**Background**

A university research group studies how powered help changes reaching and lifting. It needs a two-arm powered upper-body exoskeleton, worn on the back over a jacket, which it will build for its own and partner laboratories' experiments.

**Goals**

- Carry 1.9 kg at each forearm, on both arms together, at least 475 mm from the shoulder, for 10 s in every minute. Carry the weight of its own arms without a time limit.
- Power three movements of each arm, at up to 90°/s: raising sideways from 15° to 95°, raising forward from 20° behind hanging to 110° ahead, and bending the elbow from straight to 105°. These ranges hold one at a time; the arm must never be driven into the head or chest.
- Follow the wearer's own push. A power loss must neither lock an arm nor let it drop freely.
- Let the wearer stop it with both arms strapped in, and leave it without tools.
- Let researchers move sensors and fittings along the back and arms without machining.

**Constraints**

- Ten sets a year.
- At most 8 kg, without a battery.
- An outside 24 V supply of 600 W feeds it through a lead.
- Beside the shoulder and elbow, nothing may stand more than 85 mm off the sleeve, cables and their plugs apart.
- The reference wearer measures 325 mm from shoulder to elbow, with a chest 330 mm wide and 284 mm deep. The sleeve is 100 mm across at the upper arm and 76 mm at the forearm.
- Dry indoor use. No surface against the sleeve may pass 48 °C.
- Cost matters moderately: this is a middle-priced research tool, and precision is worth paying for only where it decides the result.

## Design

**What the shoulder has to lift**

The worst pose is the arm held straight out. With 325 mm to the elbow and 205 mm on to the forearm support, the reach is 530 mm. The payload takes 1.9 × 9.81 × 0.53 = 9.9 N m, and I estimate 3.2 N m more for the arm's own weight, so a shoulder joint needs about 13.1 N m. Raised sideways, this load falls on the abduction joint; raised forward, on the flexion joint. The elbow needs under 5 N m.

**Motors at the joints**

Motors on the back, pulling ropes, would lighten the arms. But 18 N m on a 40 mm pulley radius is 450 N of rope tension, and the elbow's rope would cross both shoulder axes and load them as they turn. I put a drive at each joint instead: abduction on the back, flexion beside the shoulder, elbow beside the elbow.

All six drives are one design. The elbow's is stronger than it needs to be and its mass hangs on the shoulder, but sixty like drives a year are easier to make and keep spares for than two kinds.

**A flat drive that yields to a push**

A slim motor with its gearhead in line would be over 100 mm long, against the 85 mm allowed. A flat outer-rotor motor with the gear stage inside its stator gives a case 98 mm across and 45 mm deep.

The bought frameless motor gives 1.6 N m at 5 A. At 6:1 and 94% efficiency that is 9.0 N m, too little. A 50:1 reducer would have torque to spare, but it multiplies the rotor's inertia by 2,500, and the wearer would feel it. One planetary stage with 13, 47 and 107 teeth gives 9.23:1: 1.6 × 9.23 × 0.94 = 13.9 N m, which I rate at 13.8, with inertia multiplied by only 85. At the driver's 6.5 A limit the joint gives 18 N m.

At that peak the motor's 2.08 N m puts 2,080 / (3 × 2.6) = 267 N on each planet at a sun of 5.2 mm pitch diameter. Sun and planets are therefore case-hardened 16MnCr5, 8 mm wide at the mesh; the ring gear is 42CrMo4.

The output runs in two 40 × 52 × 7 ball bearings, 18.5 mm between centres. The abduction drive has the hardest case: an arm reaching forward tips its output by about 18 N m, or 18 / 0.0185 = 970 N on each bearing. Bearings of this size bear some 3 kN at rest.

**Heat sets the duty**

A hot winding has 1.6 ohm. Holding 13.1 N m takes 4.7 A and loses 4.7² × 1.6 = 35 W. I estimate that the closed case sheds 8 W at 48 °C. Twelve seconds in each minute average 7 W; 6 N m held without end also loses about 7.5 W. The coils of the damping relays add 0.3 W and the driver's logic 24 × 0.3 / 6 = 1.2 W, which makes 9 W, too much: the endless limit must come down to about 5.5 N m. Ten seconds in each minute, with the arm's own weight held in between, average 5.9 + 1.8 W, or 9.2 W in all. Help fades over 30 s from a 44 °C case or a 65 °C winding, so the load is not handed back at once. Foam 5 mm thick lies between the arm drives' discs and the wearer.

**Perforated strip from belt to forearm**

A 25 × 1.5 mm tube would weigh about as much as a strip and be many times stiffer. It would also need a clamp for every fitting and joints at every bend. Flat sheet carries 4.5 mm holes and 4.8 mm slots on a 10 mm grid, so researchers can bolt things on at most places along it, and a laser cuts it without tooling.

With the arm out sideways the load bends the upper link flatwise. At its narrow section, 90 mm from the shoulder, 35 mm of width less two slots and a hole leaves 20.9 mm. There the moment is about 11 N m, and the stress at 4.76 mm thickness is 11,000 / (20.9 × 4.76² / 6) = 139 MPa. At 3.42 mm it would be 270 MPa, above the 250 MPa that I allow in 7075-T6.

So the back frame, yoke, shoulder brackets, ring plates and upper links are 4.76 mm, and the forearm links 3.42 mm. The hard alloy is bent to a 24 mm radius; grid holes near a bend are drilled afterwards, since they would pull oval. The cuffs need tight bends and are 2.28 mm 5052.

**Ends of travel**

An M5 screw with a polyurethane buffer stands in each drive's face, between two lugs on a spacer cut for that joint. At 35 mm radius the peak torque gives 18 / 0.035 = 514 N. One output pin stands 5° out of step, so a spacer fits only one way, and a code pin admits only that joint's spacer.

Stops on single joints cannot keep a bent arm off the face. The controller therefore holds a table of the flexion and elbow angles allowed at each abduction, and slows the arm near its edge.

**Command, stop and power loss**

Each forearm lies between two force pads, one in the cuff's hook above it and one in the band below. The difference tells the elbow which way to help; the shoulders follow the error between their torque and the arm's weight.

A brake would trap the arm in a power loss, so there is none. Transistors on each driver short the winding unless the processor holds them off, and a small store keeps them working for 10 s. I estimate that an empty arm then sinks at 35°/s, and the payload at up to 120°/s on a limp arm.

An arm still held up after those 10 s would drop freely. So two small relays on each driver short the winding too, through contacts that are closed at rest and need no store. The arm's 24 V holds them open through a switch on the driver, which lets go when that falls below 18 V or when the driver's logic, which has its own supply, loses power. The coils alone would hold on down to about 2.4 V. At 120°/s the motor makes 2.1 × 9.23 × 0.32 = 6.2 V, too little to open them again. It drives 6.2 / 1.6 = 3.9 A, which the two relays share at 2 A each. Their contacts are rated for no more, so stronger ones must be found, or an even sharing proven. They stand 5.65 mm high, in the 6.3 mm between board and cap.

The latching stop button sits at the right collarbone, where the chin should reach it. Its two contacts cut the arms' power by separate ways.

**Supply, wires and harness**

At its peak a drive takes 6.5² × 1.6 + 30 = 98 W, so six take 588 W. With about 10 W for the boards' logic, that would leave nothing of the 600 W for losses in the lead and the drivers. The controller therefore caps the six drives' sum at 500 W. Shared evenly, that is 83 W each: 5.9 A, and 16.3 N m instead of 18. The lead has a 30 A fuse, and each arm its own 15 A fuse. Power and bus wires run up the back frame, arch over the shoulder and hang in a loop to the upper arm, which leaves slack for the joints. The harness is 50 mm webbing with three side-release buckles; the arm bands close with hook-and-loop.

**Making ten sets**

Drive cases are turned and milled from 6061 bar, with both bearing seats in one chucking. The gear carriers are 7075. The force pads' plates, the seats in the forearm bands and the motor leads' guards are printed in PA12 powder. Motors, bearings, pins, magnets, relays, connectors and buckles are bought.

**Assembly and service**

Each drive is built and calibrated on the bench. Bearing rings are pressed there one at a time; the other ring slides home on retaining compound, so no press goes through the balls. The arms are then bolted up from the yoke outward, and each is dressed with its bands and pads. The controller, the harness and the wiring's ties follow, and the back pad comes last. A drive comes off with its three output screws, four ring screws and plugs.

**Check against the brief**

- **1.9 kg at 475 mm:** met by calculation; 13.8 N m against 13.1 at 530 mm, and against 8.9 + 3.2 = 12.1 at 475 mm. Missed within 15° of the table's edge, where the help toward it covers only the arm's own weight. Question to the buyer: may help and speed fall off there, to guard the head and chest?
- **10 s in each minute, and own weight without end:** own weight is met by estimate, at 3.6 W against 8. The 10 s are missed, at 9.2 W, if the arm stays out in between; if it hangs, 7.4 W is not shown to be enough, since help fades from 44 °C. The case must shed more heat, by fins or a larger surface; to be tested.
- **Ranges:** met at the shoulder: 10 to 110° sideways, and about 30° behind to 130° ahead, though raising forward to 110° needs the arm within about 15° of the side. Missed at the elbow while the upper arm hangs: the table stops it at 95° there. It reaches 105° once the upper arm is about 15° forward, and 120° at most. Question to the buyer: does that serve the experiments?
- **90°/s:** the drives' rating, to be tested; missed within 15° of the table's edge, where the arm slows to 20°/s.
- **Clear of head and chest:** missed, and to be tested once mended; it is held by the controller alone, for the reference wearer, so one fault there can drive an arm into the head. The table must be set again for a larger one. A second processor must read the joints itself, and cut the arms' power when an arm nears the edge too fast or passes it. How it gets the angles without the first one, and how far an arm runs on once its power is cut, have to be worked out. The model that follows has neither this nor the change to the holes in the frame, yoke, shoulder parts and links that the closing remarks ask for; both hold up its release.
- **Following a push:** to be tested.
- **Power loss:** never locked: met, as there is no brake and a shorted winding resists only motion. Not dropping freely: damped by the transistors for 10 s, and by the relays for as long as the power is off; to be tested.
- **Stop and exit:** exit is met, as three buckles and four bands open by hand. The stop is not shown yet; the chin's reach to the button is to be tested.
- **Movable fittings:** met by the grid as drawn. A stretch left unpierced against cracks takes no bolts, so what then remains along the back and arms must be checked.
- **Ten sets a year:** met; dedicated tooling is limited to the ring gear's broach and some drilling jigs.
- **8 kg:** estimated at 6 kg, perhaps near 7, before any strip is doubled; to be weighed with that done.
- **24 V, 600 W:** met at the drives' rating, where six take 6 × (5² × 1.6 + 23) = 378 W. With all six pulling their hardest it is likely, but not shown: the cap of 500 W and about 10 W for the boards' logic leave 90 W for losses. I expect 44 W in 5 m of 2.5 mm² pair at 25 A, and 25 W in the arms' wires and the drivers. Only 21 W remain, so the draw must be measured and the cap set by it.
- **85 mm off the sleeve:** met; 73 mm at the shoulder, over the bracket's bolt heads, and 57 mm at the elbow.
- **Dry use:** met; sealed bearings and a closed motor room.
- **48 °C:** not shown. At 6 N m without end the case would pass it by estimate, though foam lies between the drive and the sleeve; to be tested with the lower limit.
- **Cost:** not costed; to be priced before release.

The strips are springy, and this is the main price of the layout. At full reach I expect the cuff to sink 6 to 9 cm in the links and 5 to 7 cm more as the yoke nods. The joints' sensors see none of this, and the table keeps the cuff only 30 mm off the chest. Its distances must be worked out again for a loaded arm, and the strips stiffened if they fall short. The back frame's worst hole works at an estimated 120 MPa reversed, where the polished alloy bears 160, and needs a fatigue test. A laser-cut hole bears less, and a crack could drop a loaded arm. The yoke, shoulder parts and links are worse off: the payload puts 135 to 190 MPa on their net sections against the frame's 95, which by the same sum makes about 190 MPa reversed or more at their holes. All of these and the frame must be left unpierced or doubled where they work hardest, and the fatigue test must cover them all: a second loose layer only brings 190 MPa down to the frame's 95. Where and how has to be worked out piece by piece, since the upper link's worst section carries its band's slots, and the bolted joints cannot do without holes. The forearm link reaches an estimated 248 MPa at peak torque, too close to my limit of 250: it needs thicker sheet, and 4.76 mm would bring it to about 128 MPa. A drive fitted at the wrong joint together with its own spacer shows up only in the last test.

design.py (build123d, millimetres) builds the pieces and their assembly, and ends with product, the parts list, where each made piece names the folder of its shop programs. Its other words: bodies: what moves as one, the first standing still; joins: how the copies of a body hold; joints: a tree, each at 0 in the pose drawn; stops: copies that meet at the end of a range; couples: gears, screws, belts and cables; cables: drawn only; order: each copy with the way it comes from, and how far; show: about six seconds of the product at work; stands: false if it is held, hung or bolted down; mounted: what a wall, door or bench holds; yearly: how many are made in a year; spec: the ratings, loads, sizes and flows of such a product; drives: what moves each axis; tools: tool points with their payload. Part 1 of 4:

FILE: design.py
"""Two-arm powered upper-body exoskeleton: a perforated back frame in a webbing harness, and three flat planetary servo drives on each arm."""

import functools
import math
from collections import namedtuple

from build123d import *


LEFT, RIGHT = -1, 1
SIDES = (LEFT, RIGHT)
UPRIGHT = (Align.CENTER, Align.CENTER, Align.MIN)
Bend = namedtuple("Bend", "x y heading angle radius length", defaults=[80])  # the middle of its line in the flat, and the way in which the sheet runs across it

POSE = {LEFT: (18, 33, 70), RIGHT: (10, 18, 50)}
TRAVEL = ((5, 115), (-10, 150), (0, 120))  # from stop to stop
ABDUCTION = (10, 110)  # the controller's limits, which keep the cuff off the hip
# Each joint has its whole range, but not all at once. At each abduction, these corners (flexion, most elbow) keep the cuff 70 from the head and throat, 30 from the chest and 25 from the harness.
# The controller holds every move inside them; within 15 degrees of them it slows to 20 degrees a second and gives no torque toward them beyond the arm's weight
ENVELOPE = {10: ((-10, 100), (20, 95), (50, 115), (95, 110), (150, 50)),
            20: ((-10, 100), (20, 95), (50, 115), (95, 105), (115, 35)),
            30: ((-10, 115), (20, 105), (50, 120), (85, 105), (105, 15)),
            50: ((-10, 120), (20, 120), (50, 120), (75, 105), (95, 15)),
            110: ((-10, 120), (20, 120), (50, 120), (75, 100), (100, 5))}
PAYLOAD = 1.9  # kg at each cuff; in the hand, 125 further out, 1.6
YOKE_HEIGHT, BACK_TILT = 466.5, 19  # above the right cuff; the arch leans forward over the shoulder blades

# Sheet
# 7075-T6 is held to 250 MPa, half its yield. With the payload at full reach, and at the drives' peak, the net sections take:
# back frame 95 and 125, yoke 150 and 205, bracket 180 and 230, shoulder ring plate 145 and 190, upper link 135 and 190, elbow ring plate 80 and 110 (twisted, 55 and 75 in shear), forearm link 190 and 248
# Each lift takes the back frame's worst hole from 0 to 200 MPa, which counts as 120 reversed where the alloy bears 160; the yoke then nods 5 to 6 degrees
THICK = 4.76
THICK_R, THICK_DIE, JOGGLE_DIE = 24, 63, 32  # its bend radius and die openings; the hard alloy needs wide bends
PLATE, THIN = 3.42, 2.28  # forearm links and spacers; cuffs
GRID, GRID_HOLE, GRID_SLOT = 10, 4.5, 4.8
CLEAR_M2_5, CLEAR_M3, CLEAR_M4 = 2.9, 3.4, 4.5

# Back frame, in the flat: x across, y up from the middle of the yoke
FRAME_BENDS = [Bend(0, y, -90, angle, THICK_R, 214) for y, angle in ((-27, -18), (-137, -19), (-241, 15))]
ARCH_TOP, ARCH_FLAT, ARCH_SLOT, ARCH_SLOT_PITCH = 58, 33, 7, 20
ARCH_SLOTS = ((32, 54), (15.5, 26))  # from, to
ARCH_WINDOW = ((35, 16), (126, 16), (35, 45))
WING_X, WING_TOP, WING_BOTTOM, WING_RELIEF = 180, 11, -54, 3
WING_WINDOW = ((128, 3), (128, -18), (167, -33), (167, 3))
WING_HOLES = [(174, 5 - GRID * k) for k in range(6)] + [(116, -36), (116, -46), (126, -46)]
SHOULDER_SLOT, SHOULDER_SLOT_SLANT, SHOULDER_SLOT_SIZE = (141, -34), 20, (58, 8)
PANEL_X, PANEL_BOTTOM, PANEL_CORNER = 106, -144, 18  # the openings on both sides of the panel's lower bend keep one thickness off it
PANEL_SLOT, PANEL_COLUMNS = 5, 20
PANEL_ROWS = ((-39, -16), (-58, -43), (-77, -62), (-96, -81), (-113, -100), (-127.5, -117))
PANEL_WINDOW = ((42, -127.5), (88, -127.5), (88, -100), (42, -100))
SPINE_WINDOW = ((34, -146.5), (74.5, -146.5), (49.5, -275), (16, -246), (16, -238), (20.5, -162))
BRACE_WINDOW = ((14, -264), (94, -334), (13, -334))
STRUT_EDGE = ((89, PANEL_BOTTOM), (64, -266), (64, -287))
SPINE_HOLES, SPINE_TOP_HOLE = 16, -176
STRUT_HOLES, STRUT_START, STRUT_HEADING = 11, (75, -178), -101
BRACE_HOLES, BRACE_START, BRACE_HEADING, BRACE_SLOT_AT = 9, (22, -261), -41, 106
WAIST_EDGE = ((120, -336), (176, -352), (176, -426), (150, -423), (104, -408))
WAIST_WINDOW = ((13, -392), (96, -392), (96, -340), (13, -340))
WAIST_ROW, WAIST_HOLES = -400, 21
CORNER_WINDOW = ((122, -346), (169, -359), (169, -379), (122, -370))
CORNER_BAR, CORNER_SLANT, CORNER_BAR_W, CORNER_SLOT = (141, -393), 11, 7, (52, 9)

# Yoke
YOKE_W, YOKE_COLUMNS, YOKE_KNEE, YOKE_RISE = 42, 25, 126, 30
YOKE_ARM = 92  # knee to ring, in the flat
YOKE_JOGGLE = ((10.5, 23), (30.5, -19))  # from the knee, angle
YOKE_JOGGLE_HOLES = (13, 20, 27)
YOKE_BOLTS = [(s * 70, y) for s in SIDES for y in (-GRID, GRID)]

# Ring plates: on the drive's rear face, tail along +x
RING_D, RING_NECK, RING_NECK_W, RING_TAIL_HOLES = 96, 58, 48, 53
RING_BORE, RING_NOTCHES, RING_BAY = 70, ((32, 74), (54, 54), (70, 36)), (47, 18)
RING_SCREWS = (54, 126, -162, -54)
SHOULDER_NECK, SHOULDER_RISE, SHOULDER_JOGGLE, SHOULDER_TAIL = 54.5, 12.5, 35, 116
ELBOW_JOGGLE, ELBOW_TAIL = 60, 158
SHOULDER_BOLTS, SHOULDER_PINS, ELBOW_BOLTS, ELBOW_PINS = (126, 110), (130, 110), (209, 195), (200, 180)  # along the link; the pins lie in holes of its middle row
SPRING_PIN_L, SPRING_PIN_BORE = 8, 2.6  # ISO 8752; a splice's two pins take 1.1 kN each at peak torque

# Links: the drive's axis at the origin, strip along +x
LINK_L, LINK_W, LINK_CORNER = 230, 35, 5
DISC_D, DISC_HOLE, DISC_HOLES, DISC_PCD = 82, 12, 9, 60
NECK, NECK_END = ((24, 32), (55, 29.5)), 82
NECK_WINDOW = ((38, 27.5), (38, 17.5), (69, 17.5), (69, 20.3), (55, 25))
LINK_SLOTS = ((39, 74), (86, 114), (136, 174), (186, 203))
LINK_SIDE_HOLES, LINK_FIRST_HOLE, LINK_TIP_HOLES = (80, 120, 130, 180), 40, (21, 14, 7)  # the last are from the tip
BRACKET_BEND = Bend(83, 0, 0, 90, THICK_R)
BRACKET_SLOTS, BRACKET_SIDE_HOLES = ((39, 114), (133, 164), (176, 193)), (SHOULDER_BOLTS[0], 170)  # one slot runs right through the bend
BRACKET_W, BRACKET_L, UPPER_ARM = 39, 220, 325  # lengths: to the next axis, in the flat

# Cuff
CUFF_AT, CUFF_W, CUFF_FROM, CUFF_TO, CUFF_BOLT = 205, 40, -43, 161, 11
CUFF_BENDS, CUFF_DIE = [Bend(48, 0, 0, 78, 3), Bend(114, 0, 0, 12, 3)], 12
CUFF_HEM = Bend(150, 0, 0, -180, 2.5)  # the hook's end is turned over to a round nose 9.6 thick, so that no cut edge faces the wearer
CUFF_SMALL, CUFF_SMALL_AT, CUFF_LARGE, CUFF_LARGE_AT = 5, (-31, 32, 62, 83, 104, 124), 11, (-21, 21, 72, 93, 135)
FOAM, CUFF_PAD, HOOK_PAD_AT, NUT_POCKET = 12, (78, 38), 90, 10  # the nuts stay 6 below the foam's face
FINGER_GUARD = 0.61  # a plain disc behind the bare holes of each shoulder bracket keeps fingers from the stop
DISC_FOAM = 5  # between the wearer and the warm discs of the arm drives
BACK_PAD, BACK_PAD_AT = (196, 100), -82

# Force pads, one over the forearm in the hook and one under it in the band: each film lies on a firm seat, under the puck of a plate that floats on a foam frame
FORCE_PAD_D, FORCE_PAD_TAIL, FORCE_PAD_T = 18, (18, 6), 0.5
PRESS_PLATE, PRESS_PLATE_T, PUCK_D, THIN_FOAM, SHOE_WALL = (28, 48), 2.5, 10, 3, (2, 1.2)

# Drive: z runs from the housing's front face to the cap, x toward the ring plate's tail
DRUM_D, DRUM_L, NOSE_D, NOSE_L, DRUM_EDGE = 98, 35, 88, 3.5, 1.2
NOSE_HOLES, NOSE_HOLE_R, NOSE_HOLE = 18, 40.5, (3, 0.7)  # blind, so that the motor's room stays shut
LEAD_IN, SPOT_ANGLE, BEARING_GRIP, STEEL_GRIP = 0.4, 118, 0.01, 0.03  # chamfer, and its angle at small holes; interference of pressed bearing rings and needle cups, and of pins
BOND = 0.02  # play of what slides home on retaining compound, so that no press goes through a bearing's balls
HOUSING_L, FLOOR, CAVITY_D = 30.5, 5, 88.5
TROUGH_D, TROUGH_Z, STOP_LAND = 85, 1.5, 17  # the floor is thinned round the hub, to within so many degrees of the stop
WALL_POCKET_R, WALL_POCKET_W, LAND_ARC, LAND_FOOT = 42.3, 11, 20, 19.5  # the wall is 1.2 thick, but for a land round each screw and the key pin
HUB_D, HUB_FOOT_D, HUB_TIP_D, HUB_SEAT_END, HUB_END = 59.95, 62, 56, 21, 27  # the hub is thinned behind the stator
HUB_WAIST_D, HUB_WAIST_END = 56, 9.5  # and under its shoulder
MAIN_BORE, MAIN_OD, MAIN_W, MAIN_Z = 40, 52, 7, (1.5, 20)  # ball bearings 6808
RIB_D, RIB_Z, RELIEF_D, RELIEF = 43, (8.5, 11), 48, 0.5  # between the front bearing and the ring gear
DOWEL_D, DOWEL_L, DOWEL_R, DOWEL_Z, DOWEL_SLIP = 2, 5, 24.1, 9, 2.1
KEY_AT, KEY_L, KEY_Z, KEY_SLIP = 36, 12, 26, 2.2  # one pin among the cover screws passes from the housing through the cover into the ring plate: the stop has one place only
COVER_SCREWS, COVER_SCREW_R, COVER_SCREW_Z, COVER_NOTCH = 5, 46.6, 32.3, 6.5
MOUNT_PCD, MOUNT_HOLES = 85, 10
OUTPUT_PCD, OUTPUT_HOLES, PILOT_D, PILOT_L = 30, 6, 13.8, 6.6  # output flange: three M4 and three pins round a pilot
OUTPUT_PIN_L, OUTPUT_PIN_SLIP = 12, 4.1  # they stand out as far as the pilot; 400 N on each at peak torque
OUTPUT_KEY = 5  # one pin stands so many degrees out of step: spacer and link go on one way only
CODE_R, CODE_L = 10, 6  # a pin in one of the flange's six code holes names the drive's joint and bus address: only that joint's own spacer lies down over it
COVER_Z, COVER_INSIDE, COVER_LIP_D, COVER_RECESS_D, COVER_BORE, COVER_PLAY = 28, 32.2, 85, 78, 53, 0.06
COVER_GROOVE_D, COVER_GROOVE_Z = (56, 77), 33.8
RIM_POCKETS = ((12, 27), (84, 113), (156, 163), (228, 276), (319, 348))  # from, to, in degrees: the rim stays whole from each ring screw to its cover screw
LEAD_WAY_W, LEAD_WAY_Z, MOUNT_RELIEF = 10, 33.8, 6.35
CAP_D, CAP_L, CAP_WALL, CAP_ROOF, CAP_SCREW_R, CAP_BOSS_D, CAP_SINK = 60, 10, 1.5, 1, 24, 7, (5, 2.7)
CAP_NOTCH_X, CAP_NOTCH_W, CAP_CORNER = 20, 33, 3.5
CAP_Z = DRUM_L + 0.2  # the skirt ends short of the cover, so that the screws clamp the board
DRIVER_D, DRIVER_T, DRIVER_Z, DRIVER_HOLE = 56, 1.2, 36.5, 2.7
PHASE_PAD_X, PHASE_PITCH, THERMISTOR_PAD_X = -21.3, 4.2, -24.4  # bare copper stays 1.2 inside the cover's ledge, on which the board floats 0.1
GUARD_WALL, GUARD_W, GUARD_R, GUARD_Z, GUARD_FILLET, GUARD_END, LEAD_PITCH, LEAD_BEND = 0.8, 9.6, 44.5, 31.4, 5, (20, 14), 2.6, 4.5  # the channel in which the motor's leads pass the rotor
POWER_X, POWER_Y, POWER_SIZE, BUS_X, BUS_Y, BUS_SIZE = 25, -1, (13, 10, 5.2), 22.5, 11.2, (4.5, 8.25, 4.3)  # mouths of the XT30 and JST GH sockets
PAD_X, PAD_Y, PAD_SIZE = 22, -12.2, (4.25, 6, 2.9)  # JST SH socket for the force pads
RELAY_AT, RELAY_SIZE = ((-12, -13), (2, -13)), (10, 6, 5.65)  # they short the winding without power; 10 or more from both sensors, whose stray fields are learned with the coils on
POWER_PLUG_L, BUS_PLUG_L, PAD_PLUG_L, PLUG_GRIP = 8, 4, 3, 0.02

# Planetary stage, 9.23:1, packed with 2 g of lithium grease NLGI 2 between the sealed bearings
# At peak torque each of the three planets takes 265 N from the sun: 260 MPa at the root and 1230 MPa on the flank
MODULE, SUN_TEETH, PLANET_TEETH, RING_TEETH, SHIFT, BACKLASH, CASE_DEPTH = 0.4, 13, 47, 107, 0.35, 0.03, 0.08
RATIO = 1 + RING_TEETH / SUN_TEETH
PLANET_R, PLANET_AT, PLANET_W, PLANET_Z = MODULE * (SUN_TEETH + PLANET_TEETH) / 2, (30, 150, 270), 8, 11.25
GEAR_Z, RING_TIP_D = (11, 19.5), 41.9
RING_WAIST_D, RING_WAIST_Z = 46, (13.5, 18.7)  # between its two seats the ring gear's rim is 3 modules thick
PIN_D, PIN_L, PIN_Z, PIN_SLIP, NEEDLE_OD = 4, 18, 5, 4.02, 8
WASHER_D, WASHER_T = 10, 0.2  # hardened, on both sides of each planet
FLANGE_Z, SHIELD_D, ABUTMENT_D, POST_D, POST_BORE, PLANET_ROOM = -0.5, 51.4, 44, 39, 18, 20.2
POST_SCREW_R, POST_AT, POST_SINK = 16, (90, 210, 330), (6, 3.3)
CARRIER_END, CARRIER_LIP_D, CARRIER_RECESS = 28.5, 13.6, (35, 27)
FRONT_POCKET, FRONT_POCKET_R, REAR_POCKET_Z = (8, 9), 14, 21  # blind holes that lighten the two carriers
NOSE_BEARING, NOSE_BEARING_Z, TAIL_BEARING, TAIL_BEARING_Z = (4, 9, 4), 6.5, (10, 15, 4), 20.5  # ball bearings 684 and 6700
SUN_SEAT_D, SUN_TEETH_END, SUN_END, NOSE_ROOM = 4.53, 19.75, 31, (7, 5.5)
# The output's sensor sees 5 to 11 mT of its sintered ring and 0.8 to 1.7 mT of the rotor's magnet: 9 degrees of error at worst, where 19.5 tell the rotor's turns apart.
# The ring gives the rotor's sensor 1.5 mT in 106. Each driver learns both stray fields on the bench, and subtracts them
OUTPUT_MAGNET, OUTPUT_SENSOR = (19, 25, 2.5), (20, 108)  # a ring in the rear carrier, magnetised across; its sensor's radius and angle

# Motor
STATOR_D, STATOR_BORE, STATOR_YOKE_D, STATOR_Z, STATOR_L, SLOTS, COIL_END = 80, 60, 65, 10.5, 10, 36, 2.5
ROTOR_D, ROTOR_BORE, ROTOR_Z, MAGNET_BORE, POLES = 87.5, 84.5, (10, 26.5), 81, 42
DISC_RIM_Z, DISC_WEB_Z, DISC_DISH_D, DISC_WALL, DISC_PLAY = (24.5, 27.3), (29.3, 30.8), 66, 1.5, 0.05
DISC_LIP_D, DISC_STEP_Z = 81, 25.8
DISC_HUB_D, DISC_BORE, DISC_END, DISC_WINDOW, DISC_WINDOW_R = 11.4, 4.5, 34.5, 18, 21.5
MAGNET_D, MAGNET_L = 6, 2.5

# Stop: one M5 screw with a buffer round its head, between the two lugs of that joint's own spacer; 510 N at peak torque
STOP_R, STOP_SCREW, STOP_HEAD, BUFFER_BORE, BUFFER_D, BUFFER_L = 35, (5, 6), (8.5, 3.5), 8.2, 12, 3.4  # DIN 7984; the buffer is stretched 4% over the head
SPACER_D, LUG_ROOT, LUG_W, LUG_END, LUG_CORNER, LUG_FOOT = 41, 16, 11, 39, 1, 2
SPACER_Z = FLANGE_Z - PLATE
ELBOW_RISE = DRUM_L - FLANGE_Z + PLATE  # brings the forearm into the upper arm's plane

# Controller
BOARD_AT, BOARD_SIZE, BOARD_CORNER, BOARD_T, BOARD_HOLE, BOARD_SCREWS = (5, -66), (88, 66), 3, 1.6, 3.2, (80, 56)
STANDOFF_L, STANDOFF_AF = 10, 5.5
HOOD_SIZE, HOOD_Y, HOOD_H, HOOD_WALL, HOOD_POSTS, HOOD_POST_D = (84, 44), 2, 19, 1.8, ((-38.5, 19), (38.5, -15)), 7
HOOD_WINDOW, HOOD_BAY, HOOD_PEEP = ((4, 11), (11, 10)), ((35, 1), (18, 22)), ((-37.5, 13), 2.5)
TERMINAL_Y, TERMINAL_X, TERMINAL_SIZE, TERMINAL_PITCH = -27, (-22, -11, 0), (10, 9, 13.5), 5
BUS_TERMINAL_X, BUS_TERMINAL_SIZE, BUS_TERMINAL_PITCH = 11.5, (10.6, 6.2, 8.5), 2.54
SIGNAL_AT, SIGNAL_SIZE = (35, 3), (5, 14, 6.5)

# Harness. A run is rows of (straight, angle, radius, skew); a positive angle curls toward the wearer
WEB, WEB_W, BAND_W = 1.5, 50, 25
SHOULDER_RUN = [(34, 59, 40, 32), (37, 31, 50, -34), (23, 57, 70, -32), (37, 56, 85, 37), (58.5, 180, WEB, -55), (50, -111, 16, -31)]  # folded on the slant to pass under the arm
SLOT_RUN = [(4.2, -60, WEB, SHOULDER_SLOT_SLANT), (4.9, 60, WEB, SHOULDER_SLOT_SLANT), (28, BACK_TILT + 6, 20, 0)]
STRAP_ORIGIN = 8  # above the slot
ANCHOR_LAP, ANCHOR_RUN = 18, [(28, -60, WEB, 0), (4.6, 60, WEB, 0), (5.1, BACK_TILT + 6, 20 - WEB, 0), (20, 0, 0, 0)]  # sewn to the strap above and below the wing's bar, to make an eye
TAILS = {LEFT: [(282, 0, 0, 0)], RIGHT: [(280, -180, 5, 0), (225, 0, 0, 0)]}
SIDE_RUN = [(67, 88.3, 11, 0), (23.1, -81.3, 15, -41.1), (24.8, 35.1, 12, 0)]
EYE_R = 3.2  # room for the frame's bar, and for the sewn end under the next one
CORNER_RUN = [(3.6, -180, EYE_R, 0), (7.7, -45, WEB, 0), (7.1, 45, WEB, 0), (30, 0, 0, 0)]
BELT_RUNS = {LEFT: ([(87, 40, 3, 0), (46, 50, 90, 0), (80, 90, 72, 0)], [(80, 0, 0, 0)]), RIGHT: ([(85, 40, 3, 0), (48, 50, 90, 0), (80.2, 90, 72, 0)], [(27, 0, 0, 0)])}
BELT_Y = -366
STITCH_HOLE, STITCH_ROWS, STITCH_PITCH, STITCHES = 1.5, (-12, -3), 4, 9  # the zigzag seam that joins the belt's halves
# Three side-release buckles, at the belt and under each arm: one strap is sewn round the socket's bar, and the other is pulled tight through the plug's ladder lock
TO_SHOULDER_BUCKLE, TO_SIDE_BUCKLE, TO_BELT_BUCKLE, BUCKLE_TURN = 46, 38, {LEFT: 39.2, RIGHT: 60.7}, 3
SEWN_END = [(6, 40, WEB, 0), (7.6, -40, WEB, 0), (16, 0, 0, 0)]
PULLED_END = [(5, 65, WEB, 0), (3.7, -65, WEB, 0), (20, -15, 10, 0), (60, 0, 0, 0)]
BUCKLE_W, BUCKLE_H, BUCKLE_SOCKET, BUCKLE_PLUG, BUCKLE_SLOT, BUCKLE_BAR, BUCKLE_POCKET = 57, 10, 51, 27, 4.6, 5, 38.4
BUCKLE_SEAT, LADDER_SLOT, LADDER_BAR = 2.67, 7, 6  # half the thickness of the bars where the webbing lies
UPPER_BAND, UPPER_BAND_AT, FORE_BAND, FORE_BAND_AT = 50, 100, 38, 150  # radius round the arm, place along the link
BAND_LAP, FASTENER = 110, 2.5  # degrees of hook-and-loop, and the thickness of its two tapes
WRAP_AT, WRAP_W = 160, 20
IMU_AT, IMU_SIZE = (98, 7), (36, 34, 13)
POD_W, POD_H, POD_WALL, POD_TOP, POD_FOOT, POD_HOLE = 34, 18, 1.5, 3, (46, 2), 16.2  # stop button's pod
POD_AT, CONTACT_DEPTH, BUTTON_THREAD = 280, 13, 9.5  # along the strap to the collarbone, where the chin reaches it with both arms strapped in; the short-bodied button's depths behind its panel
GROMMET_HOLE, GROMMET_Z = 5, 6.8  # rubber grommet 5 x 3
RELIEF_STRAP, RELIEF_HEAD = (2.5, 1), (5, 4.7, 3.6)  # the tie behind the grommet
CABLE_LOOP, CABLE_LOOP_FOOT, CABLE_LOOP_AT = (3, 3), (24, 12), (102, 165)  # along the right shoulder strap
FUSE_HOLDER, FUSE_WIRE = (26, 24, 11), 5  # in-line holder of the main fuse, and its leads' distance from the edge
LINE_PLUG = (46, 13, 9)
SPLICE, LEAD_TAPE, BRANCH, ARCH_TAPE = (44, 17, 6.4), (44, 12, 2.4), (22, 14, 10), (30, 9.5, 6)  # length, outer diameter and bore of the windings of tape
BRANCH_LANE, TAPE_BED = 2.2, 0.6  # two looms leave a branch side by side; the tape on the forearm is pressed on to the link
LINK_WRAP, HANK_WRAP, HANK_WRAP_W, HANK_WRAP_AT, HANK_TIE, TIE_W = (LINK_W, THICK + 11), (25, 20), 12, (-76, -312), (24.5, 26.5), 3.6
HANK_TIES, LEAD_TIE, LEAD_TIE_AT = ((-70, -69), (70, -51)), (LINK_W, PLATE + 4), 128
NECK_TIE = (2 * GRID - WEB, THICK + 8)  # holds the loom to each elbow ring plate, ahead of the plugs
BINDING, BINDING_W, BINDING_AT = (22, 19), 6, (70, -58)  # round the bus cable's hank
POWER_WIRE, SUPPLY_WIRE, PHASE_WIRE, THERMISTOR_WIRE = 2.6, 3.4, 1.4, 0.6  # 1.5, 2.5, 0.5 and 0.05 mm2
BUS_WIRE, SENSOR_CABLE, STOP_CABLE = 2, 4, 2.8  # 4 cores each
SENSOR_WIRE, SENSOR_COIL, PAD_LEAD = 1.2, 8, 1.2  # 1 core, and the radius of its spare turns; 2 cores


# ---------------------------------------------------------------- sheet-metal features
def polar(r, degrees, start=(0, 0)):
    return (start[0] + r * math.cos(math.radians(degrees)), start[1] + r * math.sin(math.radians(degrees)))


def k_factor(bend, t):
    return 0.38 if bend.radius <= t else 0.43 if bend.radius <= 3 * t else 0.5


def allowance(bend, t):
    return math.radians(abs(bend.angle)) * (bend.radius + k_factor(bend, t) * t)


def bend_line(bend):
    return Pos(bend.x, bend.y) * Rot(0, 0, bend.heading)


def past(bend, x, y):
    """How far a point of the flat lies beyond the bend's line."""
    dx, dy = polar(1, bend.heading)
    return (x - bend.x) * dx + (y - bend.y) * dy


def swung(bend, t, share=1.0):
    """The move that the bend gives to the flat at that share of its allowance, and beyond."""
    width, hinge = allowance(bend, t), t + bend.radius if bend.angle > 0 else -bend.radius
    return bend_line(bend) * Pos(-width / 2, 0, hinge) * Rot(0, -bend.angle * share, 0) * Pos(width * (0.5 - share), 0, -hinge) * bend_line(bend).inverse()


def on_sheet(x, y, t, bends):
    """Where a point of the flat's underside lies once the sheet is bent along these bends."""
    place = Location()
    for bend in bends:
        place *= swung(bend, t, min(max(past(bend, x, y) / allowance(bend, t) + 0.5, 0), 1))
    return place * Pos(x, y)


def near_bend(x, y, t, bends, die):
    """A grid hole here would pull oval, so it is drilled after bending."""
    beside = [b for b in bends if math.dist((x, y), (b.x, b.y)) < b.length / 2]
    return any(abs(past(b, x, y)) - GRID_HOLE / 2 < max(allowance(b, t) / 2 + 2 * t, die / 2) for b in beside)


def strips(web, bend):
    """A web inside a bend, in the bend's coordinates, parted wherever its outline turns."""
    flat = bend_line(bend).inverse() * web
    turns = sorted({round(x, 3): x for box in (edge.bounding_box() for edge in flat.edges()) for x in (box.min.X, box.max.X)}.values())
    if len(turns) == 2:
        return [flat]
    return [strip for x0, x1 in zip(turns, turns[1:]) for strip in (flat & Pos((x0 + x1) / 2, 0) * Face.make_rect(x1 - x0, bend.length)).faces()]


def crossing(edge, x):
    """The y at which a line or an arc passes x."""
    start, middle = edge @ 0, edge @ 0.5
    if edge.geom_type == GeomType.LINE:
        return start.Y + (middle.Y - start.Y) * (x - start.X) / (middle.X - start.X)
    centre = edge.arc_center
    return centre.Y + math.copysign(math.sqrt(max(edge.radius**2 - (x - centre.X) ** 2, 0)), middle.Y - centre.Y)


def wrapped(strip, bend, t):
    """That strip, t thick, wrapped round the bend."""
    width, line, box = allowance(bend, t), bend_line(bend), strip.bounding_box()
    sides, angle = [edge for edge in strip.edges() if edge.bounding_box().size.X > 1e-3], abs(bend.angle) * box.size.X / width

    def section(x):
        y0, y1 = sorted(crossing(edge, x) for edge in sides)
        return swung(bend, t, x / width + 0.5) * line * Wire.make_polygon([(x, y0, 0), (x, y1, 0), (x, y1, t), (x, y0, t)])

    if any(edge.bounding_box().size.Y > 1e-4 for edge in sides):
        steps = 4 + int(angle) // 10
        return Solid.make_loft([section(box.min.X + box.size.X * k / steps) for k in range(steps + 1)], ruled=box.size.X < t / 2)
    hinge = Axis((-width / 2, 0, t + bend.radius), (0, -1, 0)) if bend.angle > 0 else Axis((-width / 2, 0, -bend.radius), (0, 1, 0))
    return Solid.revolve(Face(section(box.min.X)), angle, hinge.located(line))


def fold(blank, t, *runs):
    """The blank, t thick, bent along each run of bends from its base outward."""
    base, parts = blank.faces(), []
    for run in runs:
        rest, place = base, Location()
        for k, bend in enumerate(run):
            zone = bend_line(bend) * Face.make_rect(allowance(bend, t), bend.length)
            parts += [place * wrapped(strip, bend, t) for web in (Sketch(rest) & zone).faces() for strip in strips(web, bend)]
            faces = (Sketch(rest) - zone).faces()
            flat, rest = ([f for f in faces if way * past(bend, f.center().X, f.center().Y) > 0] for way in (-1, 1))
            if k == 0:
                base = flat
            else:
                parts += [place * Solid.extrude(face, (0, 0, t)) for face in flat]
            place *= swung(bend, t)
        parts += [place * Solid.extrude(face, (0, 0, t)) for face in rest]
    base = Solid.extrude(base[0], (0, 0, t))
    return base.fuse(*parts, glue=True, tol=1e-4) if parts else base


Sheet = namedtuple("Sheet", "blank t runs die drilled")  # drilled: holes (x, y, d) that are drilled in a jig, after any bending


def pierced(outline, holes, t, runs=(), die=0, pins=()):
    """A sheet piece's flat: the outline with those grid holes that the laser may cut."""
    drilled = [p for p in holes if near_bend(*p, t, [b for run in runs for b in run], die)]
    with BuildSketch() as blank:
        add(outline)
        with Locations([p for p in holes if p not in drilled]):
            Circle(GRID_HOLE / 2, mode=Mode.SUBTRACT)
    return Sheet(blank.sketch, t, runs, die, [(*p, GRID_HOLE) for p in drilled] + list(pins))


def formed(sheet):
    with BuildPart() as piece:
        add(fold(sheet.blank, sheet.t, *sheet.runs))
        for size in sorted({d for _, _, d in sheet.drilled}):
            with Locations([on_sheet(x, y, sheet.t, [b for run in sheet.runs for b in run]) * Pos(0, 0, sheet.t / 2) for x, y, d in sheet.drilled if d == size]):
                Cylinder(size / 2, 2 * sheet.t, mode=Mode.SUBTRACT)
    return piece.part


def rounded(corners, radius):
    """A polygon with one radius, or one for each corner."""
    radii = radius if isinstance(radius, tuple) else (radius,) * len(corners)
    with BuildSketch() as shape:
        Polygon(*corners, align=None)
        for corner, r in zip(corners, radii):
            if r:
                fillet(shape.vertices().sort_by_distance((*corner, 0))[0], r)
    return shape.sketch


def slot(start, end, across, width, rotation=0):
    """A slot between two places along x, or along y if turned."""
    middle = (start + end) / 2
    with BuildSketch() as shape:
        with Locations((across, middle) if rotation else (middle, across)):
            SlotOverall(end - start, width, rotation=rotation)
    return shape.sketch


def both_sides(points):
    return [(s * x, y) for s in SIDES for x, y in points]


def row(count, y):
    return [(GRID * (k - (count - 1) / 2), y) for k in range(count)]


# ---------------------------------------------------------------- back frame and yoke
BOARD_HOLES = [(sx * BOARD_SCREWS[0] / 2, sy * BOARD_SCREWS[1] / 2) for sx in (-1, 1) for sy in (-1, 1)]
STANDOFFS = [(BOARD_AT[0] + x, BOARD_AT[1] + y) for x, y in BOARD_HOLES]
YOKE_GRID = [p for y in (-GRID, 0, GRID) for p in row(YOKE_COLUMNS, y)]


@functools.cache
def back_frame_flat():
    relief_top = FRAME_BENDS[0].y + 2 * WING_RELIEF
    edge = [(0, ARCH_TOP, 0), (ARCH_FLAT, ARCH_TOP, 30), (WING_X, WING_TOP, 8), (WING_X, WING_BOTTOM, 10),
            (PANEL_X + WING_RELIEF, WING_BOTTOM, 3), (PANEL_X + WING_RELIEF, relief_top, 1.4), (PANEL_X, relief_top, 1.4),  # relief beside the wing
            (PANEL_X, PANEL_BOTTOM, PANEL_CORNER - 3), (*STRUT_EDGE[0], 1.5), (*STRUT_EDGE[1], 20), (*STRUT_EDGE[2], 3),
            *[(*p, r) for p, r in zip(WAIST_EDGE, (10, 12, 20, 30, 10))], (0, WAIST_EDGE[-1][1], 0)]
    with BuildSketch() as half:
        add(rounded([p[:2] for p in edge], tuple(p[2] for p in edge)))
        for window, radius in ((ARCH_WINDOW, (3, 1.5, 3)), (WING_WINDOW, 2), (PANEL_WINDOW, 5), (SPINE_WINDOW, (3, 2, 2, 2, 0, 8)), (BRACE_WINDOW, (2, 2, 6)), (WAIST_WINDOW, 2), (CORNER_WINDOW, 3)):
            add(rounded(window, radius), mode=Mode.SUBTRACT)
        with Locations(SHOULDER_SLOT):
            RectangleRounded(*SHOULDER_SLOT_SIZE, 1.5, rotation=-SHOULDER_SLOT_SLANT, mode=Mode.SUBTRACT)
        with Locations(Pos(*CORNER_BAR) * Rot(0, 0, -CORNER_SLANT)):  # the side strap is sewn round the bar between two slots
            with GridLocations(0, CORNER_BAR_W + CORNER_SLOT[1], 1, 2):
                RectangleRounded(*CORNER_SLOT, 1.5, mode=Mode.SUBTRACT)
        with Locations(polar(BRACE_SLOT_AT, BRACE_HEADING, BRACE_START)):
            SlotOverall(22, GRID_SLOT, rotation=BRACE_HEADING, mode=Mode.SUBTRACT)
    slots = [slot(*ends, ARCH_SLOT_PITCH * k, ARCH_SLOT, 90) for ends in ARCH_SLOTS for k in (-1, 0, 1)]
    for x, _ in row(PANEL_COLUMNS, 0):
        for low, high in PANEL_ROWS:
            in_window = PANEL_WINDOW[0][0] < abs(x) < PANEL_WINDOW[1][0] and high <= PANEL_WINDOW[2][1]
            if not in_window and not any(x == sx and low <= sy <= high for sx, sy in STANDOFFS):
                slots.append(slot(low, high, x, PANEL_SLOT, 90))
    with BuildSketch() as outline:
        add(half.sketch)
        mirror(half.sketch, Plane.YZ)
        add(slots, mode=Mode.SUBTRACT)
    holes = [(GRID / 2, SPINE_TOP_HOLE - GRID * k) for k in range(SPINE_HOLES)] + WING_HOLES
    holes += [polar(GRID * k, STRUT_HEADING, STRUT_START) for k in range(STRUT_HOLES)]
    holes += [polar(GRID * k, BRACE_HEADING, BRACE_START) for k in range(BRACE_HOLES)]
    return pierced(outline.sketch, both_sides(holes) + YOKE_GRID + row(WAIST_HOLES, WAIST_ROW), THICK, [FRAME_BENDS], JOGGLE_DIE, [(*p, CLEAR_M3) for p in STANDOFFS])


def make_back_frame():
    return formed(back_frame_flat())


MOUNT_AT = [360 / MOUNT_HOLES * (k + 0.5) for k in range(MOUNT_HOLES)]
RING_TAIL_ROW = [(RING_TAIL_HOLES, GRID * k) for k in (-1, 0, 1)]
RING_KEY = polar(COVER_SCREW_R, -KEY_AT)


def ring_outline(tail, width, neck=RING_NECK):
    """The ring that takes a drive's rear face, with a tail of that length and width."""
    flank = math.degrees(math.atan2(RING_NECK_W / 2, neck) + math.acos(RING_D / 2 / math.hypot(neck, RING_NECK_W / 2)))
    bay = RING_NOTCHES[1][0] / 2
    with BuildSketch() as ring:
        Circle(RING_D / 2)
        add(rounded([polar(RING_D / 2, -flank), (neck, -RING_NECK_W / 2), (neck, RING_NECK_W / 2), polar(RING_D / 2, flank)], (0, 2, 2, 0)))
        add(rounded([(0, -width / 2), (tail, -width / 2), (tail, width / 2), (0, width / 2)], (0, LINK_CORNER, LINK_CORNER, 0)))
        Circle(RING_BORE / 2, mode=Mode.SUBTRACT)
        for notch in RING_NOTCHES:
            RectangleRounded(*notch, 1.5, mode=Mode.SUBTRACT)
        add(rounded([(0, -bay), (bay - 2, -bay), (RING_BAY[0], -RING_BAY[1] / 2), (RING_BAY[0], RING_BAY[1] / 2), (bay - 2, bay), (0, bay)], (0, 0, 2, 2, 0, 0)), mode=Mode.SUBTRACT)  # room for the plugs
        with Locations([polar(MOUNT_PCD / 2, a) for a in MOUNT_AT[1:-1]]):
            Circle(CLEAR_M4 / 2, mode=Mode.SUBTRACT)
    return ring.sketch


def yoke_arm(side):
    """The knee of the yoke, with x toward the ring."""
    return Pos(side * YOKE_KNEE, 0) * Rot(0, 0, 90 - side * (90 - YOKE_RISE))


def yoke_run(side):
    heading = 90 - side * (90 - YOKE_RISE)
    return [Bend(*polar(along, heading, (side * YOKE_KNEE, 0)), heading, angle, THICK_R) for along, angle in YOKE_JOGGLE]


@functools.cache
def yoke_flat():
    mitre, arm = YOKE_W / 2 * math.tan(math.radians(YOKE_RISE / 2)), YOKE_ARM - RING_NECK + 2
    ends = [tuple((yoke_arm(RIGHT) * Pos(arm, y)).position)[:2] for y in (-YOKE_W / 2, YOKE_W / 2)]
    with BuildSketch() as half:
        add(rounded([(0, -YOKE_W / 2), (YOKE_KNEE + mitre, -YOKE_W / 2), *ends, (YOKE_KNEE - mitre, YOKE_W / 2), (0, YOKE_W / 2)], (0, 30, 0, 0, 3, 0)))
        add(yoke_arm(RIGHT) * Pos(YOKE_ARM, 0) * Rot(0, 0, 180) * ring_outline(RING_NECK, YOKE_W - 2 * LINK_CORNER))
    with BuildSketch() as outline:
        add(half.sketch)
        mirror(half.sketch, Plane.YZ)
    on_arm = [(x, GRID * k) for x in (*YOKE_JOGGLE_HOLES, YOKE_ARM - RING_TAIL_HOLES) for k in (-1, 0, 1)]
    holes = both_sides([tuple((yoke_arm(RIGHT) * Pos(*p)).position)[:2] for p in on_arm])
    keys = [(yoke_arm(s) * Pos(YOKE_ARM, 0) * Rot(0, 0, 180) * Pos(*RING_KEY)).position for s in SIDES]
    return pierced(outline.sketch, YOKE_GRID + holes, THICK, [yoke_run(s) for s in SIDES], JOGGLE_DIE, [(key.X, key.Y, KEY_SLIP) for key in keys])


def make_yoke():
    return formed(yoke_flat())


def joggle(neck, rise, angle, t, radius):
    """Two bends beyond the neck that lift a ring plate's tail by rise (a negative angle lowers it), and the length that they take up."""
    a, mid = math.radians(abs(angle)), radius + t / 2
    first = Bend(0, 0, 0, angle, radius)
    first = first._replace(x=neck + 0.5 + allowance(first, t) / 2)
    straight = (rise - 2 * mid * (1 - math.cos(a))) / math.sin(a)
    second = first._replace(x=first.x + straight + allowance(first, t), angle=-angle)
    return [first, second], straight * (1 - math.cos(a)) + 2 * allowance(first, t) - 2 * mid * math.sin(a)


def slope_holes(run, rows):
    return [((run[0].x + run[1].x) / 2 + x, GRID * k) for x, _ in row(int((run[1].x - run[0].x) // GRID), 0) for k in rows]


def pin_holes(places):
    return [(x, 0, GRID_HOLE) for x in places]


@functools.cache
def shoulder_ring_flat():
    """The tail under the bracket keeps its metal for the load."""
    run, taken = joggle(SHOULDER_NECK, SHOULDER_RISE, -SHOULDER_JOGGLE, THICK, THICK_R)
    axis = BRACKET_L + taken
    bolts = [(axis - x, s * GRID) for x in SHOULDER_BOLTS for s in SIDES]
    outline = ring_outline(SHOULDER_TAIL + taken, BRACKET_W, SHOULDER_NECK)
    return pierced(outline, slope_holes(run, (0,)) + bolts, THICK, [run], JOGGLE_DIE, pin_holes(axis - x for x in SHOULDER_PINS) + [(*RING_KEY, KEY_SLIP)])


def make_shoulder_ring_plate():
    return formed(shoulder_ring_flat())


@functools.cache
def elbow_ring_flat():
    run, taken = joggle(RING_NECK, ELBOW_RISE, ELBOW_JOGGLE, THICK, THICK_R)
    axis, end = UPPER_ARM + taken, ELBOW_TAIL + taken
    with BuildSketch() as outline:
        add(ring_outline(end, LINK_W))
        add([slot(axis - ELBOW_BOLTS[1] - GRID / 2, end - GRID / 2, s * GRID, GRID_SLOT) for s in SIDES], mode=Mode.SUBTRACT)
    middle = [(axis - x, 0) for x in middle_row(LINK_L)[:-1] if axis - x < end - GRID / 2 and x not in ELBOW_PINS]
    holes = RING_TAIL_ROW + slope_holes(run, (-1, 0, 1)) + [(axis - ELBOW_BOLTS[0], s * GRID) for s in SIDES] + middle
    return pierced(outline.sketch, holes, THICK, [run], JOGGLE_DIE, pin_holes(axis - x for x in ELBOW_PINS) + [(*RING_KEY, KEY_SLIP)])


def make_elbow_ring_plate():
    return formed(elbow_ring_flat())


# ---------------------------------------------------------------- links and cuffs
OUTPUT_SCREW_AT = [360 / OUTPUT_HOLES * k for k in range(0, OUTPUT_HOLES, 2)]
OUTPUT_PIN_AT = [a + 360 / OUTPUT_HOLES + (0 if k else -OUTPUT_KEY) for k, a in enumerate(OUTPUT_SCREW_AT)]
OUTPUT_PINS = [(*polar(OUTPUT_PCD / 2, a), OUTPUT_PIN_SLIP) for a in OUTPUT_PIN_AT]
CODE_AT = {(side, joint): 90 + side * 90 + 60 * joint for side in SIDES for joint in range(len(TRAVEL))}


def middle_row(length):
    return [*range(LINK_FIRST_HOLE, length - LINK_TIP_HOLES[0], GRID), *(length - x for x in LINK_TIP_HOLES)]


def link_flat(length, width, slots, side_holes, pins, t, runs=(), die=0):
    with BuildSketch() as half:
        with BuildLine():
            ThreePointArc(*NECK, (NECK_END, width / 2))
            Polyline((NECK_END, width / 2), (NECK_END, 0), (NECK[0][0], 0), NECK[0])
        make_face()
        with BuildLine():
            Polyline(*NECK_WINDOW[:4])
            ThreePointArc(*NECK_WINDOW[3:], NECK_WINDOW[0])
        window = make_face(mode=Mode.PRIVATE)
    with BuildSketch() as window_shape:
        add(window)
        fillet(window_shape.vertices(), 1.1)
    with BuildSketch() as outline:
        Circle(DISC_D / 2)
        add(rounded([(0, -width / 2), (length, -width / 2), (length, width / 2), (0, width / 2)], (0, LINK_CORNER, LINK_CORNER, 0)))
        add([half.sketch, mirror(half.sketch, Plane.XZ, mode=Mode.PRIVATE)])
        add([window_shape.sketch, mirror(window_shape.sketch, Plane.XZ, mode=Mode.PRIVATE)], mode=Mode.SUBTRACT)
        add([slot(*ends, s * GRID, GRID_SLOT) for ends in slots for s in SIDES], mode=Mode.SUBTRACT)
        with PolarLocations(DISC_PCD / 2, DISC_HOLES, 180):
            Circle(DISC_HOLE / 2, mode=Mode.SUBTRACT)
        add(output_holes(), mode=Mode.SUBTRACT)
    holes = [(x, 0) for x in middle_row(length) if x not in pins] + [(x, s * GRID) for x in (*side_holes, *middle_row(length)[-len(LINK_TIP_HOLES):]) for s in SIDES]
    return pierced(outline.sketch, holes, t, runs, die, OUTPUT_PINS + pin_holes(pins))


def output_holes():
    with BuildSketch() as holes:
        Circle(PILOT_D / 2 + 0.1)
        with PolarLocations(OUTPUT_PCD / 2, len(OUTPUT_SCREW_AT)):
            Circle(CLEAR_M4 / 2)
    return holes.sketch


@functools.cache
def arm_link_flat():
    return link_flat(LINK_L, LINK_W, LINK_SLOTS, LINK_SIDE_HOLES, ELBOW_PINS, THICK)


def make_arm_link():
    return formed(arm_link_flat())


@functools.cache
def forearm_link_flat():
    return link_flat(LINK_L, LINK_W, LINK_SLOTS, LINK_SIDE_HOLES, (), PLATE)


def make_forearm_link():
    return formed(forearm_link_flat())


@functools.cache
def shoulder_bracket_flat():
    return link_flat(BRACKET_L, BRACKET_W, BRACKET_SLOTS, BRACKET_SIDE_HOLES, SHOULDER_PINS, THICK, [[BRACKET_BEND]], THICK_DIE)


def make_shoulder_bracket():
    return formed(shoulder_bracket_flat())


def finger_guard_flat():
    with BuildSketch() as blank:
        Circle(DISC_D / 2)
        add(output_holes(), mode=Mode.SUBTRACT)
        with Locations([p[:2] for p in OUTPUT_PINS]):
            Circle(CLEAR_M4 / 2, mode=Mode.SUBTRACT)
    return Sheet(blank.sketch, FINGER_GUARD, (), 0, [])


def make_finger_guard():
    return formed(finger_guard_flat())


def swing(side, joint):
    """The sense in which a joint turns its drive's output, and the output's angle in the case when the joint is at 0."""
    return ((-side, 180 - YOKE_RISE), (side, 90), (side, 180))[joint]


def spacer_flat(side, joint):
    """At each end of the joint's travel a lug comes to the stop's buffer, which beds in its hollow."""
    sense, zero = swing(side, joint)
    with BuildSketch() as lug:
        Polygon((SPACER_D / 4, 0), (LUG_END, 0), (LUG_END, LUG_W), (SPACER_D / 4, LUG_ROOT), align=None)
        with Locations((STOP_R, 0)):
            Circle(BUFFER_D / 2, mode=Mode.SUBTRACT)
        fillet(lug.vertices().group_by(Axis.X)[-1], LUG_CORNER)
    with BuildSketch() as blank:
        Circle(SPACER_D / 2)
        for end, way in zip(TRAVEL[joint], (sense, -sense)):
            add(lug.sketch if way > 0 else mirror(lug.sketch, Plane.XZ, mode=Mode.PRIVATE), rotation=-sense * (zero + end))
        fillet([v for v in blank.vertices() if abs(Vector(v).length - SPACER_D / 2) < 1e-3 and any(e.geom_type == GeomType.LINE and e.distance_to(v) < 1e-3 for e in blank.edges())], LUG_FOOT)
        add(output_holes(), mode=Mode.SUBTRACT)
    return Sheet(blank.sketch, PLATE, (), 0, [*OUTPUT_PINS, (*polar(CODE_R, CODE_AT[side, joint]), KEY_SLIP)])


def make_left_abduction_spacer():
    return formed(spacer_flat(LEFT, 0))


def make_left_flexion_spacer():
    return formed(spacer_flat(LEFT, 1))


def make_left_elbow_spacer():
    return formed(spacer_flat(LEFT, 2))


def make_right_abduction_spacer():
    return formed(spacer_flat(RIGHT, 0))


def make_right_flexion_spacer():
    return formed(spacer_flat(RIGHT, 1))


def make_right_elbow_spacer():
    return formed(spacer_flat(RIGHT, 2))


CUFF_BOLTS = [(sx * GRID, sy * CUFF_BOLT) for sx in SIDES for sy in SIDES]


def cuff_flat():
    with BuildSketch() as blank:
        with Locations(((CUFF_FROM + CUFF_TO) / 2, 0)):
            RectangleRounded(CUFF_TO - CUFF_FROM, CUFF_W, 2)
        with Locations([(x, s * CUFF_BOLT) for x in CUFF_SMALL_AT for s in SIDES]):
            Circle(CUFF_SMALL / 2, mode=Mode.SUBTRACT)
        with Locations([(x, 0) for x in CUFF_LARGE_AT]):
            Circle(CUFF_LARGE / 2, mode=Mode.SUBTRACT)
        with Locations(CUFF_BOLTS):
            Circle(CLEAR_M4 / 2, mode=Mode.SUBTRACT)
    return Sheet(blank.sketch, THIN, [[*CUFF_BENDS, CUFF_HEM]], CUFF_DIE, [])


def make_cuff():
    return formed(cuff_flat())


def pad_flat(size, t, pockets=()):
    with BuildSketch() as blank:
        RectangleRounded(*size, 4)
        if pockets:
            with Locations(*pockets):
                Circle(NUT_POCKET / 2, mode=Mode.SUBTRACT)
    return Sheet(blank.sketch, t, (), 0, [])


def cuff_pad_flat():
    return pad_flat(CUFF_PAD, FOAM, CUFF_BOLTS)


def hook_pad_flat():
    return pad_flat(PRESS_PLATE, FOAM)


def band_pad_flat():
    return pad_flat(PRESS_PLATE, THIN_FOAM)


def back_pad_flat():
    return pad_flat(BACK_PAD, FOAM, [(x, y - BACK_PAD_AT) for x, y in STANDOFFS])


def disc_pad_flat():
    with BuildSketch() as blank:
        Circle(DISC_D / 2)
        with PolarLocations(OUTPUT_PCD / 2, len(OUTPUT_SCREW_AT)):
            Circle(NUT_POCKET / 2, mode=Mode.SUBTRACT)
    return Sheet(blank.sketch, DISC_FOAM, (), 0, [])


def pad_frame_flat():
    with BuildSketch() as blank:
        RectangleRounded(*PRESS_PLATE, 4)
        Circle(FORCE_PAD_D / 2 + 1, mode=Mode.SUBTRACT)
        Rectangle(FORCE_PAD_TAIL[0], FORCE_PAD_TAIL[1] + 2, align=(Align.MIN, Align.CENTER), mode=Mode.SUBTRACT)
    return Sheet(blank.sketch, THIN_FOAM, (), 0, [])


def make_cuff_pad():
    return formed(cuff_pad_flat())


def make_hook_pad():
    return formed(hook_pad_flat())


def make_band_pad():
    return formed(band_pad_flat())


def make_back_pad():
    return formed(back_pad_flat())


def make_disc_pad():
    return formed(disc_pad_flat())


def make_pad_frame():
    return formed(pad_frame_flat())

def make_press_plate():
    """Its puck stands on the film, and takes the arm's whole push there."""
    with BuildPart() as plate:
        with BuildSketch(Plane.XY.offset(THIN_FOAM)):
            RectangleRounded(*PRESS_PLATE, 4)
        extrude(amount=PRESS_PLATE_T)
        with BuildSketch(Plane.XY.offset(FORCE_PAD_T)):
            Circle(PUCK_D / 2)
        extrude(amount=THIN_FOAM - FORCE_PAD_T)
    return plate.part


SHOE_R = FORE_BAND + (WEB + FASTENER) / 2
SHOE_H = SHOE_R - math.sqrt(SHOE_R**2 - (PRESS_PLATE[1] / 2) ** 2) + SHOE_WALL[1]


def make_band_shoe():
    """Lies in the bottom of the forearm band, and gives the film a flat seat at z = 0."""
    top, bottom = SHOE_WALL
    with BuildPart() as shoe:
        with BuildSketch(Plane.YZ):
            with Locations((0, SHOE_R - SHOE_H)):
                Circle(SHOE_R)
            Rectangle(PRESS_PLATE[1], SHOE_H, align=(Align.CENTER, Align.MAX), mode=Mode.INTERSECT)
        extrude(amount=PRESS_PLATE[0] / 2, both=True)
        with BuildSketch(Plane.YZ):  # hollow on both sides of the rib under the puck
            with Locations((0, SHOE_R - SHOE_H)):
                Circle(SHOE_R - bottom)
            with Locations((0, -top)):
                Rectangle(PRESS_PLATE[1] - PUCK_D, SHOE_H, align=(Align.CENTER, Align.MAX), mode=Mode.INTERSECT)
                Rectangle(top, SHOE_H, align=(Align.CENTER, Align.MAX), mode=Mode.SUBTRACT)
        extrude(amount=PRESS_PLATE[0] / 2, both=True, mode=Mode.SUBTRACT)
    return shoe.part


# ---------------------------------------------------------------- turned features
def revolved(profile):
    """A solid of revolution about z from (diameter, z) corners; a third number chamfers that corner."""
    with BuildPart() as body:
        with BuildSketch(Plane.XZ):
            Polygon(*[(d / 2, z) for d, z in chamfered(profile)], align=None)
        revolve(axis=Axis.Z)
    return body.part


def chamfered(profile):
    corners = []
    for k, (d, z, *size) in enumerate(profile):
        for other in (profile[k - 1], profile[(k + 1) % len(profile)]) if size else ():
            share = size[0] / math.hypot((other[0] - d) / 2, other[1] - z)
            corners.append((d + (other[0] - d) * share, z + (other[1] - z) * share))
        corners += [] if size else [(d, z)]
    return corners


def blind_hole(d, depth, drill, drill_depth):
    """A tapped or reamed hole from z = 0 downward, with the drilled hole and its point beyond."""
    return revolved([(0, 0), (d, 0), (d, -depth), (drill, -depth), (drill, -drill_depth), (0, -drill_depth - drill / 2 / math.tan(math.radians(70)))])


def ring_of(radius, angles, z=0):
    return [Pos(*polar(radius, a), z) for a in angles]


def gear_outline(teeth, shift, root_d, tip_d, thinner):
    """Involute teeth of 20 degrees, the first on +x."""
    pressure = math.radians(20)
    base_r = MODULE * teeth / 2 * math.cos(pressure)

    def half_tooth(r):
        roll = math.acos(base_r / max(r, base_r))
        return math.degrees((math.pi / 2 + 2 * shift * math.tan(pressure) - thinner / MODULE) / teeth + math.tan(pressure) - pressure - math.tan(roll) + roll)

    foot, tip, root, pitch = max(base_r, root_d / 2), tip_d / 2, root_d / 2, 360 / teeth
    edges = []
    for at in (k * pitch for k in range(teeth)):
        for side in (-1, 1):
            edges.append(Edge.make_three_point_arc(*[polar(r, at + side * half_tooth(r)) for r in (foot, (2 * foot + tip) / 3, tip)]))
            if foot > root:
                edges.append(Edge.make_line(*[polar(r, at + side * half_tooth(foot)) for r in (root, foot)]))
        edges.append(Edge.make_three_point_arc(*[polar(tip, at + side * half_tooth(tip)) for side in (-1, 0, 1)]))
        edges.append(Edge.make_three_point_arc(*[polar(root, at + a) for a in (half_tooth(foot), pitch / 2, pitch - half_tooth(foot))]))
    return Face(Wire(edges))


def tip_d(teeth, shift):
    return MODULE * (teeth + 2 + 2 * shift)


def root_d(teeth, shift):
    return MODULE * (teeth - 2.5 + 2 * shift)


# ---------------------------------------------------------------- the drive's case
COVER_SCREW_AT = [360 / COVER_SCREWS * k for k in range(COVER_SCREWS)]
LAND_AT = sorted([*COVER_SCREW_AT, KEY_AT, 360])
WALL_POCKETS = [(a + LAND_ARC / 2, b - LAND_ARC / 2) for a, b in zip(LAND_AT, LAND_AT[1:])]
NOSE_HOLE_AT = [360 / NOSE_HOLES * (k + 0.5) for k in range(NOSE_HOLES)]
DOWEL_AT = CAP_SCREW_AT = (90, 270)
COVER_SCREW_HOLE = (2.5, 7.5, 2.05, 9)  # M2.5
WALL_BORE, DOWEL_CORE = 2 * WALL_POCKET_R + WALL_POCKET_W, DOWEL_D - 0.1
KEY_HOLE = (DOWEL_D, HOUSING_L - KEY_Z, DOWEL_CORE, HOUSING_L - KEY_Z + 1)
MAIN_SEAT, NOSE_SEAT, TAIL_SEAT, NEEDLE_SEAT = MAIN_OD + BOND, NOSE_BEARING[1] - BEARING_GRIP, TAIL_BEARING[1] + BOND, NEEDLE_OD - BEARING_GRIP
HOUSING = [(NOSE_D, 0, 1), (NOSE_D, NOSE_L), (DRUM_D, NOSE_L, DRUM_EDGE), (DRUM_D, HOUSING_L, 0.3), (CAVITY_D, HOUSING_L, LEAD_IN), (CAVITY_D, HUB_END),
           (MAIN_SEAT, HUB_END, LEAD_IN), (MAIN_SEAT, RIB_Z[1]), (RIB_D, RIB_Z[1]), (RIB_D, RIB_Z[0] + RELIEF), (RELIEF_D, RIB_Z[0] + RELIEF),
           (RELIEF_D, RIB_Z[0]), (MAIN_SEAT, RIB_Z[0]), (MAIN_SEAT, 0, LEAD_IN)]


def arc_slot(radius, width, start, end):
    with BuildSketch() as pocket:
        SlotArc(Edge.make_circle(radius, start_angle=start, end_angle=end), width)
    return pocket.sketch


def wall_pocket(start, end):
    return arc_slot(WALL_POCKET_R, WALL_POCKET_W, start, end)


def trough():
    return arc_slot((TROUGH_D + HUB_FOOT_D) / 4, (TROUGH_D - HUB_FOOT_D) / 2, STOP_LAND, 360 - STOP_LAND)


def led_in(d, depth):
    """A hole from z = 0 downward, with a lead-in from a larger drill's point."""
    return revolved([(0, 0), (d + 2 * LEAD_IN, 0), (d, -LEAD_IN / math.tan(math.radians(SPOT_ANGLE / 2))), (d, -depth), (0, -depth)])


def make_drive_housing():
    with BuildPart() as housing:
        add(revolved(HOUSING))
        motor_room = [(HUB_WAIST_D, FLOOR), (WALL_BORE, FLOOR), (WALL_BORE, LAND_FOOT), (CAVITY_D, LAND_FOOT), (CAVITY_D, HUB_END), (HUB_TIP_D, HUB_END), (HUB_TIP_D, HUB_SEAT_END),
                      (HUB_D - 2 * LEAD_IN, HUB_SEAT_END), (HUB_D, HUB_SEAT_END - LEAD_IN), (HUB_D, STATOR_Z), (HUB_FOOT_D, STATOR_Z), (HUB_FOOT_D, HUB_WAIST_END), (HUB_WAIST_D, HUB_WAIST_END)]
        add(revolved(motor_room), mode=Mode.SUBTRACT)
        with BuildSketch(Plane.XY.offset(FLOOR)):  # the wall is thinned between the screws; the motor's leads run in one pocket
            add([wall_pocket(*ends) for ends in WALL_POCKETS])
        extrude(amount=HOUSING_L, mode=Mode.SUBTRACT)
        extrude(Plane.XY.offset(TROUGH_Z) * trough(), amount=FLOOR - TROUGH_Z, dir=(0, 0, 1), mode=Mode.SUBTRACT)
        with Locations(ring_of(COVER_SCREW_R, COVER_SCREW_AT, HOUSING_L)):
            add(blind_hole(*COVER_SCREW_HOLE), mode=Mode.SUBTRACT)
        with Locations(ring_of(COVER_SCREW_R, [KEY_AT], HOUSING_L)):
            add(blind_hole(*KEY_HOLE), mode=Mode.SUBTRACT)
        with Locations((STOP_R, 0)):
            Cylinder(STOP_SCREW[0] / 2, FLOOR, align=UPRIGHT, mode=Mode.SUBTRACT)
        with Locations(ring_of(NOSE_HOLE_R, NOSE_HOLE_AT)):
            Cylinder(NOSE_HOLE[0] / 2, NOSE_HOLE[1], align=UPRIGHT, mode=Mode.SUBTRACT)
        with Locations(ring_of(DOWEL_R, DOWEL_AT, RIB_Z[1])):
            add(led_in(DOWEL_SLIP, RIB_Z[1] - RIB_Z[0]), mode=Mode.SUBTRACT)
    return housing.part


CAP_BORE = CAP_D - 2 * CAP_WALL
